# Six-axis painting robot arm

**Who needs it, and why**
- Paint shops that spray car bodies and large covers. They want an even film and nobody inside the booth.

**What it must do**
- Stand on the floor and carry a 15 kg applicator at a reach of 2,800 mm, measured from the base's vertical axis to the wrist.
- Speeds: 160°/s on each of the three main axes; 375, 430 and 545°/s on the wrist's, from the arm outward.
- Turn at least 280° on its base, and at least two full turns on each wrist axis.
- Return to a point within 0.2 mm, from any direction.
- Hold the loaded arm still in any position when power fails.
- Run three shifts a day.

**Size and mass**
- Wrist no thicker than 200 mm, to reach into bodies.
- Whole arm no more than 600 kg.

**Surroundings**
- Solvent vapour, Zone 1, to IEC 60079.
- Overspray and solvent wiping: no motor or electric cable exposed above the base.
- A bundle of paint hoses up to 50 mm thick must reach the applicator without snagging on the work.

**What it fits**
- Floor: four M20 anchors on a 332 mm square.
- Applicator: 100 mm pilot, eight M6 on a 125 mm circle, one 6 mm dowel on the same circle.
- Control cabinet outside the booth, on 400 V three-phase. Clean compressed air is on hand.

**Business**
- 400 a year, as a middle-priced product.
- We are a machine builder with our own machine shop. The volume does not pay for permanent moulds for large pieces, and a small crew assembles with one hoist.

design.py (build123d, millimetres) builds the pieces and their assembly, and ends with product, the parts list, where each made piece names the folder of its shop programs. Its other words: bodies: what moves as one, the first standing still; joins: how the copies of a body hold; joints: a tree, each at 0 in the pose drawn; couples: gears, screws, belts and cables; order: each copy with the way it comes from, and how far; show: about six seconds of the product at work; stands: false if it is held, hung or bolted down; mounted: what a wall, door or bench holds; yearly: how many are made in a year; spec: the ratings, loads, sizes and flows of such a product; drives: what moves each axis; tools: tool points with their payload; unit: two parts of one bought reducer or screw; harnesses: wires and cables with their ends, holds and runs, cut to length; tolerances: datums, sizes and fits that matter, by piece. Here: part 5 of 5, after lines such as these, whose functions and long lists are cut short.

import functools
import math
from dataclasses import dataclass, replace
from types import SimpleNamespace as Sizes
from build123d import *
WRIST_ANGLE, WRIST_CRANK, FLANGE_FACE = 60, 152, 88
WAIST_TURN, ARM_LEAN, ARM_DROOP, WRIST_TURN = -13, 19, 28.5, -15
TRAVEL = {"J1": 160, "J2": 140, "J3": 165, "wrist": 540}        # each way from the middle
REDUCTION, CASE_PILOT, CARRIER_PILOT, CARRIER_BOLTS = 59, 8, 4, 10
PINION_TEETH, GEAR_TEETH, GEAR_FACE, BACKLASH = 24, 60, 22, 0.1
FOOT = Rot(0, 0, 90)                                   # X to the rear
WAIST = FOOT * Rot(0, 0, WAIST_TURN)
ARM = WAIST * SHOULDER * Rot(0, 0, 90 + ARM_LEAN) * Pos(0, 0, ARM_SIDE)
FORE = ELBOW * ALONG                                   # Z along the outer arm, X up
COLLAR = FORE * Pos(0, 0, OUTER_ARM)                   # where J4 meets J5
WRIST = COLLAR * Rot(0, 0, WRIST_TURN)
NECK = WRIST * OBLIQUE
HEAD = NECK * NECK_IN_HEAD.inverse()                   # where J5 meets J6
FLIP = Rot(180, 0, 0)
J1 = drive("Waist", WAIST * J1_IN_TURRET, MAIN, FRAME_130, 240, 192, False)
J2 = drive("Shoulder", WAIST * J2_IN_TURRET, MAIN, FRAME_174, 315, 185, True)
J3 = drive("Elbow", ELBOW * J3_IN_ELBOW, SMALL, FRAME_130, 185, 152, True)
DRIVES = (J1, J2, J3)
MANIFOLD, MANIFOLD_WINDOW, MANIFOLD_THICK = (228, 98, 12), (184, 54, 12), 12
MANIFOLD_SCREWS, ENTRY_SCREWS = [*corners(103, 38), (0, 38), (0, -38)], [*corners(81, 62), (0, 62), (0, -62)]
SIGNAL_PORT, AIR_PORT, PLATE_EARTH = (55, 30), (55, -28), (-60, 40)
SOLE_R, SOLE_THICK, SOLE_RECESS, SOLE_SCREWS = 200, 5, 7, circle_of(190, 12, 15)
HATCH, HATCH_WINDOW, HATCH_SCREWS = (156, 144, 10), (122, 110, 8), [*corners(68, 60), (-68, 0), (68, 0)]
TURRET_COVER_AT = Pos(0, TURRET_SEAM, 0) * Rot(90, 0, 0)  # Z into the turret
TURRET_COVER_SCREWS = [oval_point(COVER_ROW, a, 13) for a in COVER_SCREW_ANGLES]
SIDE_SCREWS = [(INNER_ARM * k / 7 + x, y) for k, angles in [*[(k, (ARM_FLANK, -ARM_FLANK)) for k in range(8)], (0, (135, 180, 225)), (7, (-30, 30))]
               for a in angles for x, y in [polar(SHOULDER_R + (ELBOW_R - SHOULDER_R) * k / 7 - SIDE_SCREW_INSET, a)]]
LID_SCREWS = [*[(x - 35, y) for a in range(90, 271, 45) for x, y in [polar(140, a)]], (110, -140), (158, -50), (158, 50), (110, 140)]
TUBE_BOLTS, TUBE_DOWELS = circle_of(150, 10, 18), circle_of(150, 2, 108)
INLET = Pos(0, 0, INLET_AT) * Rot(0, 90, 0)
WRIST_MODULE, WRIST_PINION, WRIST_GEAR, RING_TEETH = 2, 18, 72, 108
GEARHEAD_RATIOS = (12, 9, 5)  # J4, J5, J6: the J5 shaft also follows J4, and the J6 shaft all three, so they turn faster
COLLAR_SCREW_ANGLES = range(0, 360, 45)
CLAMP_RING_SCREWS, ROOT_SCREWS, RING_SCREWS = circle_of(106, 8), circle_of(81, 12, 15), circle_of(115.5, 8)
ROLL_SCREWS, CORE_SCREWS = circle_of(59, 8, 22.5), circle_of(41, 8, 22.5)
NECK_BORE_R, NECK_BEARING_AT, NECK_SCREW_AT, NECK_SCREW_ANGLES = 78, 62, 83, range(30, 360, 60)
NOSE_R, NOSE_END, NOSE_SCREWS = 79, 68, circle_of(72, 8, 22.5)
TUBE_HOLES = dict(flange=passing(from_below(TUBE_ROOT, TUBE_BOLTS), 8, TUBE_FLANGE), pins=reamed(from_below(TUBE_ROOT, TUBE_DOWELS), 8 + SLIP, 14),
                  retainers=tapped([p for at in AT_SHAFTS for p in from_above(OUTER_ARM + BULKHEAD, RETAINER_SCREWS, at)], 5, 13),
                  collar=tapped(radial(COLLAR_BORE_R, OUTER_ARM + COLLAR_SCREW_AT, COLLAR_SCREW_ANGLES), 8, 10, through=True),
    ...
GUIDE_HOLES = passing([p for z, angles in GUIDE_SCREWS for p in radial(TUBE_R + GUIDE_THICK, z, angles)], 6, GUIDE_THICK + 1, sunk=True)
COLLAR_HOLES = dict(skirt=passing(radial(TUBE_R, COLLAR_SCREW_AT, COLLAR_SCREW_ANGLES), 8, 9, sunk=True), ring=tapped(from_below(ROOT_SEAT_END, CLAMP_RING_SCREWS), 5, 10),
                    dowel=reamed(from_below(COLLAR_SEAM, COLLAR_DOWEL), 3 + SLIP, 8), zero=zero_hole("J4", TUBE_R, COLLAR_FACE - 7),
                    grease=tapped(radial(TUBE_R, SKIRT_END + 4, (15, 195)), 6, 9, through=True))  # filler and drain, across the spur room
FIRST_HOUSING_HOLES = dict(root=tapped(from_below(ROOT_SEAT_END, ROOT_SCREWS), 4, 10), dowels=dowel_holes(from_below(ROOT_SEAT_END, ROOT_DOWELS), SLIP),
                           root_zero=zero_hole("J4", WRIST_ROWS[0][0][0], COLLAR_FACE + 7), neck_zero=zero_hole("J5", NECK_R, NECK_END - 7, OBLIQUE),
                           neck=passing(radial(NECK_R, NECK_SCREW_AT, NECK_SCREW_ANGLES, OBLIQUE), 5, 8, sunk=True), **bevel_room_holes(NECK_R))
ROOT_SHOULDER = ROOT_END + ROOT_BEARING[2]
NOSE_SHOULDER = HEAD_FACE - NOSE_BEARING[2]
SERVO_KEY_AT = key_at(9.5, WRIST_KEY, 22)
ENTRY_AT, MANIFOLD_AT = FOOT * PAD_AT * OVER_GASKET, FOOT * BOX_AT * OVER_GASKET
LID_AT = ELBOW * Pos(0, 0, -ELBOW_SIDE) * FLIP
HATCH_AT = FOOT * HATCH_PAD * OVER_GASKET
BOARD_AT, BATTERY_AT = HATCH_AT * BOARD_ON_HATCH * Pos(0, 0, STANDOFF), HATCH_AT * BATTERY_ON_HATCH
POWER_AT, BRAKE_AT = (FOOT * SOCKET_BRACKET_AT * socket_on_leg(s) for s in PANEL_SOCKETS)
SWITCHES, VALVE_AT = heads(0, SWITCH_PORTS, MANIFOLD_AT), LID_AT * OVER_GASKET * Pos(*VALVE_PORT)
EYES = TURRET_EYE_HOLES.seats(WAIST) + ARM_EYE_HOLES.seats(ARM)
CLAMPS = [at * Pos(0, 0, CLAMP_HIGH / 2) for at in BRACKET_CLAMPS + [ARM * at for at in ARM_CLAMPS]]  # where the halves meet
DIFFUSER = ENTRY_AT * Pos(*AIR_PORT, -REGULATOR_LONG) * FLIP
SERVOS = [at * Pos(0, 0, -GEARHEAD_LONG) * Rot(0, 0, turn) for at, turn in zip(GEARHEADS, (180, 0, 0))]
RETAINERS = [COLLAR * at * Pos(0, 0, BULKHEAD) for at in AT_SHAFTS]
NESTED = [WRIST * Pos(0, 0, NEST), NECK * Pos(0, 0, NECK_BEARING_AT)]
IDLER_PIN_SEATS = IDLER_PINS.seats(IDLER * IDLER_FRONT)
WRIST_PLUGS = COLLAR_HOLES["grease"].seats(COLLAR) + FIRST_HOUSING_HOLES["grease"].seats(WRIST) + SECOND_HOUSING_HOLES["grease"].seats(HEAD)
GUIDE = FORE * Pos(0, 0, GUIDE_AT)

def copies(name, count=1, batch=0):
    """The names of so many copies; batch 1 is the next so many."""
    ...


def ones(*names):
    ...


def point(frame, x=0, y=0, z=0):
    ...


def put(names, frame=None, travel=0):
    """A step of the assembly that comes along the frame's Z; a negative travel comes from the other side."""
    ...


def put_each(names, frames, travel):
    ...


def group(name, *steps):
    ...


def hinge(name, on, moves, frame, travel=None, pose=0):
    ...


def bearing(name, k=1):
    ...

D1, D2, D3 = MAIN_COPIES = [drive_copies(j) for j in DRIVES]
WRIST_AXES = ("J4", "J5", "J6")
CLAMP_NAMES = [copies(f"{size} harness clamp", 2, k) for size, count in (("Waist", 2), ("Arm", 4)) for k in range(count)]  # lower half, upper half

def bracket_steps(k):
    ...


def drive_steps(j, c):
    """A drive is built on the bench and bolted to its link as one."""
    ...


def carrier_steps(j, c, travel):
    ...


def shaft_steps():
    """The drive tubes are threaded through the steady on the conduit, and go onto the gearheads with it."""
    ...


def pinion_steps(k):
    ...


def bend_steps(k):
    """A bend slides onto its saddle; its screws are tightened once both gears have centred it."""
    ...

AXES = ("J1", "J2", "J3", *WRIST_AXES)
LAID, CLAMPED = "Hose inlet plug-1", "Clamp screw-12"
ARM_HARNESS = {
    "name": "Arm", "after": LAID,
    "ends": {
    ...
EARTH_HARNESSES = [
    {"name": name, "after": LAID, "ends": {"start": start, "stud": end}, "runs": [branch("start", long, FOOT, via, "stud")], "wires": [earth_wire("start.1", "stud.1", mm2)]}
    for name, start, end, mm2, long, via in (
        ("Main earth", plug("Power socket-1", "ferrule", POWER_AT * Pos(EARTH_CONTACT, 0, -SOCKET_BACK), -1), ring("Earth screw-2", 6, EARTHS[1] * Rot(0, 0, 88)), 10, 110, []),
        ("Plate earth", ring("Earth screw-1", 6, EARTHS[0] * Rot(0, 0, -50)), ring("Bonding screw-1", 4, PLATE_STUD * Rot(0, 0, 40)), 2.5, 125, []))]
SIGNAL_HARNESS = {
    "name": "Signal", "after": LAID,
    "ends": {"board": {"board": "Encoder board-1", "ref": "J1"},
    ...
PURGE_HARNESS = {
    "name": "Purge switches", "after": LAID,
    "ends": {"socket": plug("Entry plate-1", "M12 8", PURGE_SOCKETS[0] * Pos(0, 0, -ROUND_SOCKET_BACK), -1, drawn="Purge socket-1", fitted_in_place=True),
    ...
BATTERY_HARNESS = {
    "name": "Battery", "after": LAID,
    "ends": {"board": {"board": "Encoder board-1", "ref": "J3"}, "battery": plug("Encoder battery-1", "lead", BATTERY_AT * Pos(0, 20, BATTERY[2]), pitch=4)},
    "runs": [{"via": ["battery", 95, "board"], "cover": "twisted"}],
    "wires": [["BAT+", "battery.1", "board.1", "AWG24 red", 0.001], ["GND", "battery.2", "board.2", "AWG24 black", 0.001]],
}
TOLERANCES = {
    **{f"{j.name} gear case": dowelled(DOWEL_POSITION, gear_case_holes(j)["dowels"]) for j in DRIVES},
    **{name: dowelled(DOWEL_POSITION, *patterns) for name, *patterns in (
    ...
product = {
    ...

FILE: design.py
    "joints": [
        hinge("J1", "base", "turret", J1.at * FLIP, TRAVEL["J1"], WAIST_TURN),
        hinge("J2", "turret", "inner arm", J2.at, TRAVEL["J2"], ARM_LEAN),
        hinge("J3", "inner arm", "outer arm", J3.at, TRAVEL["J3"], 90 + ARM_DROOP - ARM_LEAN),
        hinge("J4", "outer arm", "first housing", COLLAR * Pos(0, 0, ROOT_SHOULDER), TRAVEL["wrist"], WRIST_TURN),
        hinge("J5", "first housing", "second housing", NESTED[1], TRAVEL["wrist"]),
        hinge("J6", "second housing", "flange", HEAD * Pos(0, 0, NOSE_SHOULDER), TRAVEL["wrist"]),
        *[hinge(f"J{k + 1} {part}", link, f"J{k + 1} {part}", frame) for k, (j, link) in enumerate(zip(DRIVES, ("turret", "turret", "outer arm")))
          for part, frame in (("input", j.at), ("rotor", j.motor_at))],
        *[hinge(f"{axis} {part}", "outer arm", f"{axis} {part}", frames[k]) for k, axis in enumerate(WRIST_AXES) for part, frames in (("shaft", RETAINERS), ("rotor", SERVOS))],
        hinge("J5 tube", "first housing", "J5 tube", NESTED[0]),
        hinge("J6 tube", "J5 tube", "J6 tube", NESTED[0]),
        hinge("J6 idler", "second housing", "J6 idler", NESTED[1]),
    ],
    "couples": [
        *[{"follows": f"J{k + 1} input", "drive": f"J{k + 1}", "ratio": hand * REDUCTION, "between": [c.input, c.carrier], "unit": True}
          for k, (c, hand) in enumerate(zip(MAIN_COPIES, (-1, -1, 1)))],
        *[{"follows": f"J{k + 1} rotor", "drive": f"J{k + 1} input", "ratio": -GEAR_TEETH / PINION_TEETH, "between": [c.pinion, c.gear]} for k, c in enumerate(MAIN_COPIES)],
        {"follows": "J5 tube", "drive": "J5", "ratio": 1, "between": ["J5 bevel tube-1", "J5 bevel ring-1"]},
        {"follows": "J6 idler", "drive": "J6", "ratio": 1, "between": ["Front idler-1", "Output bevel-1"]},
        {"follows": "J6 tube", "drive": "J6 idler", "ratio": 1, "between": ["J6 bevel tube-1", "Rear idler-1"]},
        {"follows": "J4 shaft", "drive": "J4", "ratio": RING_TEETH / WRIST_PINION, "between": ["J4 pinion shaft-1", "J4 ring gear-1"]},
        # The wrist is a differential: the J5 shaft follows J4 + J5, and the J6 shaft J4 + J5 + J6, each at this ratio
        *[{"follows": f"{axis} shaft", "drive": f"{axis} tube", "ratio": -WRIST_GEAR / WRIST_PINION, "between": ones(f"{axis} pinion shaft", f"{axis} spur gear")} for axis in WRIST_AXES[1:]],
        *[{"follows": f"{axis} rotor", "drive": f"{axis} shaft", "ratio": GEARHEAD_RATIOS[k], "between": ones(f"{axis} gearhead input", f"{axis} gearhead output"), "unit": True}
          for k, axis in enumerate(WRIST_AXES)],
    ],
    # Torques: the motor's through the ratio at 80%, and no more than the reducer bears; J6's amplifier limits it to what its idler's bearing bears
    # J2's rating is its reducer's: the motor holds 4700 N m at the joint without end
    "drives": [
        {"joint": "J1", "by": [D1.motor, D1.rotor], "rated": 1650, "peak": 5400, "speed": 160, "brake": True},
        {"joint": "J2", "by": [D2.motor, D2.rotor], "rated": 3430, "peak": 8600, "speed": 160, "brake": True},
        {"joint": "J3", "by": [D3.motor, D3.rotor], "rated": 1180, "peak": 3190, "speed": 160, "brake": True},
        {"joint": "J4", "by": ["Wrist motor-1", "Wrist rotor-1"], "rated": 138, "peak": 410, "speed": 375, "brake": True},
        {"joint": "J5", "by": ["Wrist motor-2", "Wrist rotor-2"], "rated": 69, "peak": 207, "speed": 430, "brake": True, "with": "J4"},
        {"joint": "J6", "by": ["Wrist motor-3", "Wrist rotor-3"], "rated": 38, "peak": 90, "speed": 545, "brake": True, "with": "J5"},  # and with J4
    ],
    "tools": [{"on": "Tool flange-1", "at": point(HEAD, z=FLANGE_FACE), "payload_kg": 15}],
    # Supply, from the controller's cabinet on 400 V three-phase, which holds the six servo amplifiers, the brake outputs, the stop chain and the safety barriers:
    #   motors    400 V three-phase, one amplifier each; J1 33 A, J2 82 A, J3 23 A, J4 and J5 6.5 A, J6 5.1 A at peak; power socket, harness Arm
    #             The amplifiers of J2 and J3 are set to 52 A and 19.3 A at most, for their reducers
    #             The main motors give 1.4 N m an amp and 333 V of back-EMF at 160 degrees a second, the wrist motors 1.1 N m an amp and 300 V at full speed
    #   brakes    24 V, 0.9 A each, on when the stop chain opens; brake socket, harness Arm
    #   encoders  5 V, 0.5 A in all, fused at 1 A on the encoder board, with a serial pair each; signal socket, harnesses Signal and Arm
    #   back-up   3.6 V, 1 mA, from the encoder battery through a resistor and a diode; harness Battery
    #   purge     four intrinsically safe loops of 10 mA: the purge time runs only while FLOW is made, either LOW cuts the drives, and HIGH
    #             (8 kPa) shuts the air valve in the cabinet; purge sockets, harnesses Purge switches and Arm
    "harnesses": [ARM_HARNESS, *EARTH_HARNESSES, SIGNAL_HARNESS, PURGE_HARNESS, BATTERY_HARNESS],
    # The robot is built on an open stand. Screws are grade 12.9 or 10.9 and go in with sealing threadlocker.
    # Gear cases, motor plate, gearheads, neck sleeve, nose ring, J6 spur gear and tool flange are bedded in flange sealant.
    # The front couplings are clamped on the pinion shafts only when the wrist is on, so the pinions turn freely into mesh.
    "order": [
        put("Pedestal-1"), put(D1.purge_seal, J1.at, -30),
        group("turret", put("Turret-1"), *drive_steps(J1, D1), *drive_steps(J2, D2), *bracket_steps(1)),
        put("@turret", FOOT, 160), *carrier_steps(J1, D1, 240), *bracket_steps(0), put([*copies("Earth screw", 2), "Earth block-1"], FOOT, -30),
        put(copies("Earth block screw", 2), FOOT, -30),
        put("Socket bracket-1", FOOT, -200), put(copies("Bracket screw", 2, 3), FOOT, -30),
        put(ones("Power socket", "Brake socket"), POWER_AT, 40), put([*copies("Socket screw", 4), *copies("Brake socket screw", 2)], POWER_AT, 40),
        group("entry", put("Entry plate-1"), put([*copies("Power gland", 2), *copies("Purge socket", 2), *ones("Brake gland", "Signal socket")], ENTRY_AT, 40),
              put(ones("Purge regulator", "Bonding screw"), ENTRY_AT, -50), put("Regulator nut-1", ENTRY_AT, 40), put("Purge diffuser-1", DIFFUSER, 20)),
        put("Entry gasket-1", ENTRY_AT, 30), put("@entry", ENTRY_AT, 120), put(copies("Entry screw", len(ENTRY_SCREWS)), ENTRY_AT, 40),
        group("manifold", put("Purge manifold-1"), put([*copies("Purge switch", 3), "Bursting disc-1"], MANIFOLD_AT, -30)),
        put("Manifold gasket-1", MANIFOLD_AT, 30), put("@manifold", MANIFOLD_AT, 110), put(copies("Manifold screw", len(MANIFOLD_SCREWS)), MANIFOLD_AT, 40),
        group("inner arm", put("Inner arm-1"), put([D2.purge_seal, D3.purge_seal], ARM, -30), put("Earth screw-3", ARM, 90)),
        put("@inner arm", ARM, 160), *carrier_steps(J2, D2, 90),
        group("elbow", put("Elbow housing-1"), *drive_steps(J3, D3)),
        put("@elbow", ARM, -130), *carrier_steps(J3, D3, 80),
        group("wrist drives", put("Motor plate-1"), put(copies("Tube dowel", 2), FORE, 40), *bracket_steps(2),
              *[step for n in (1, 2, 3) for step in (
                  group(f"gear motor {n}", put([f"Wrist motor-{n}", f"Wrist rotor-{n}"]), put(f"Shaft key-{n}", SERVOS[n - 1] * SERVO_KEY_AT, 12),
                        put(ones(*[f"{WRIST_AXES[n - 1]} gearhead{part}" for part in ("", " input", " output")]), FORE, 50),
                        put(copies("Wrist motor screw", 4, n - 1), FORE, -30)), put(f"@gear motor {n}", FORE, -300))],
              put(copies("Gearhead screw", 12), FORE, 50)),
        put("@wrist drives", FORE, 300), *shaft_steps(), put("Outer arm tube-1", FORE, 1000), put(copies("Tube bolt", len(TUBE_BOLTS)), FORE, 70),
        put(copies("Conduit screw", 2), FORE * INLET, 40),
        *[step for k in range(3) for step in pinion_steps(k)],
        put(ones("Rear seal", "Collar dowel"), FORE, 80),
        group("wrist", put("Second housing-1"), put("J5 wear sleeve-1", NECK, -50), put(copies("Gear dowel", 2, 2), NECK, -20), put("J5 shim-3", NECK, -20),
              group("neck", put("Neck sleeve-1"), put("J5 seal-1", NECK, 20), put(bearing("J5", 2), NECK, -30), put("Lock ring-2", NECK, -20)),
              put("@neck", NECK, -60), *bend_steps(1),
              group("output", put("Output bevel-1"), put("J6 shim-2", HEAD, 30), put(bearing("J6"), HEAD, 30), put(copies("Gear dowel", 2, 6), HEAD, 20)), put("@output", HEAD, 120),
              group("front idler", put("Front idler-1"), *put_each(copies("Idler pin", 3), IDLER_PIN_SEATS, 20)),
              group("idler", put("Rear idler-1"), put(bearing("Core", 2), NECK, 50), put("Middle liner-1", NECK, 70), put("@front idler", NECK, 60)),
              put("@idler", NECK, -90), put("J5 bevel ring-1", NECK, -60), put(copies("Bevel ring screw", len(ROLL_SCREWS)), NECK, -60),
              group("nose", put("Nose ring-1"), put("J6 seal-1", HEAD, 20)), put("@nose", HEAD, 30), put(copies("Nose screw", len(NOSE_SCREWS)), HEAD, 30),
              put("Front liner-1", HEAD, 60), put("Tool flange-1", HEAD, 40), put(copies("Flange screw", len(CORE_SCREWS)), HEAD, 60),
              group("first housing", put("First housing-1"), *bend_steps(0)),
              put("@first housing", NECK, -160), *put_each(copies("Neck screw", len(NECK_SCREW_ANGLES)), FIRST_HOUSING_HOLES["neck"].seats(WRIST), 14),
              put("J4 wear sleeve-1", FORE, -30),
              group("collar", put("Wrist collar-1"), put("J4 seal-1", FORE, 20), put(bearing("J4"), FORE, -80), put("Clamp ring-1", FORE, -70),
                    put(copies("Clamp ring screw", len(CLAMP_RING_SCREWS)), FORE, -80), put("Collar O-ring-1", FORE, -30)),
              put("@collar", FORE, -40),
              group("hub", put("Wrist hub-1"), put(bearing("J5"), FORE, 30), put("Lock ring-1", FORE, 20), put("J5 shim-1", FORE, 20), put("J5 bevel tube-1", FORE, 30),
                    put(copies("Gear dowel", 4), FORE, -30), put(copies("Gear dowel", 4, 2), FORE, 20),
                    put("J4 ring gear-1", FORE, -20), put(copies("Ring gear screw", len(RING_SCREWS)), FORE, -30),
                    group("core", put("J6 bevel tube-1"), put("J6 shim-1", FORE, -70), put(bearing("Core"), FORE, -70), put(copies("Gear dowel", 2, 3), FORE, -20)), put("@core", FORE, -100),
                    put("J5 shim-2", FORE, -60), put("J5 spur gear-1", FORE, -60), put(copies("J5 gear screw", len(ROLL_SCREWS)), FORE, -60),
                    put("Rear liner-1", FORE, -120), put("J6 spur gear-1", FORE, -60), put(copies("J6 gear screw", len(CORE_SCREWS)), FORE, -50)),
              put("@hub", FORE, -130), put(copies("Hub screw", len(ROOT_SCREWS)), FORE, -90)),
        put("@wrist", FORE, 80), *put_each(copies("Collar screw", len(COLLAR_SCREW_ANGLES)), COLLAR_HOLES["skirt"].seats(COLLAR), 30),
        *put_each(copies("Wrist grease plug", len(WRIST_PLUGS)), WRIST_PLUGS, 20), *put_each(copies("Access plug", 3), TUBE_HOLES["access"].seats(FORE), 20),
        put("Hose guide-1", FORE * INLET, 120), *put_each(copies("Guide screw", 4), GUIDE_HOLES.seats(GUIDE), 30),
        *put_each([lower for lower, _ in CLAMP_NAMES], CLAMPS, 30), put(LAID, FORE * INLET, 30),
        *[step for k, at in enumerate(CLAMPS) for step in (put(CLAMP_NAMES[k][1], at, 30), put(copies("Clamp screw", 2, k), at, 60))],
        group("lid", put("Elbow lid-1"), put("Relief valve-1", LID_AT, -30), put("Valve nut-1", LID_AT, 30), put("Flow switch-1", LID_AT, -30)),
        put("Lid gasket-1", LID_AT, 30), put("@lid", LID_AT, 100), put(copies("Lid screw", len(LID_SCREWS)), LID_AT, 30),
        put("Side gasket-1", ARM, 40), put("Side cover-1", ARM, 50), put(copies("Side cover screw", len(SIDE_SCREWS)), ARM, 50),
        put("Turret gasket-1", WAIST * TURRET_COVER_AT, -60), put("Turret cover-1", WAIST * TURRET_COVER_AT, -200), put(copies("Turret cover screw", len(TURRET_COVER_SCREWS)), WAIST * TURRET_COVER_AT, -150),
        group("hatch", put("Service hatch-1"), put(copies("Board spacer", 4), BOARD_AT, 20), put("Encoder board-1", BOARD_AT, 20), put(copies("Board screw", 4), BOARD_AT, 30),
              put("Encoder battery-1", BOARD_AT, 40), put(copies("Battery screw", 2), BOARD_AT, 40)),
        put("Hatch gasket-1", HATCH_AT, 30), put("@hatch", HATCH_AT, 60), put(copies("Hatch screw", len(HATCH_SCREWS)), HATCH_AT, 40),
        put("Sole gasket-1", FOOT, -30), put("Sole plate-1", FOOT, -30), put(copies("Sole screw", len(SOLE_SCREWS)), FOOT, -30),
        *put_each(copies("Eye plug", len(EYES)), EYES, 30),
    ],
    "show": [{"move": dict(zip(AXES, pose)), "seconds": seconds} for *pose, seconds in (
        (-22, 2, -34, -1, 40, -3, 0.6),
        (15, -13, -17, 46, -3, -30, 0.75),
        (48, 2, -34, 31, -40, 3, 0.75),
        (45, 6, -7, -8, -47, 56, 0.55),
        (8, -7, 5, -77, -31, 107, 0.75),
        (-23, 6, -17, -130, -46, 163, 0.75),
        (140, 25, -15, -165, 75, 0, 1.5),
        (0, 0, 0, 0, 0, 0, 1.4))],
    "tolerances": TOLERANCES,
    "stands": False,
    "mounted": ["Pedestal-1"],  # on the user's four M20 anchors and two pins
    "spec": {"grams": 535000, "mates": [["Tool flange-1", "PCD 125"]],
             "flows": [{"of": "air", "bar": 0.044, "in": point(ENTRY_AT, *AIR_PORT, 18), "out": point(VALVE_AT, z=MANIFOLD_THICK / 2), "bore": 5.5}]},
}
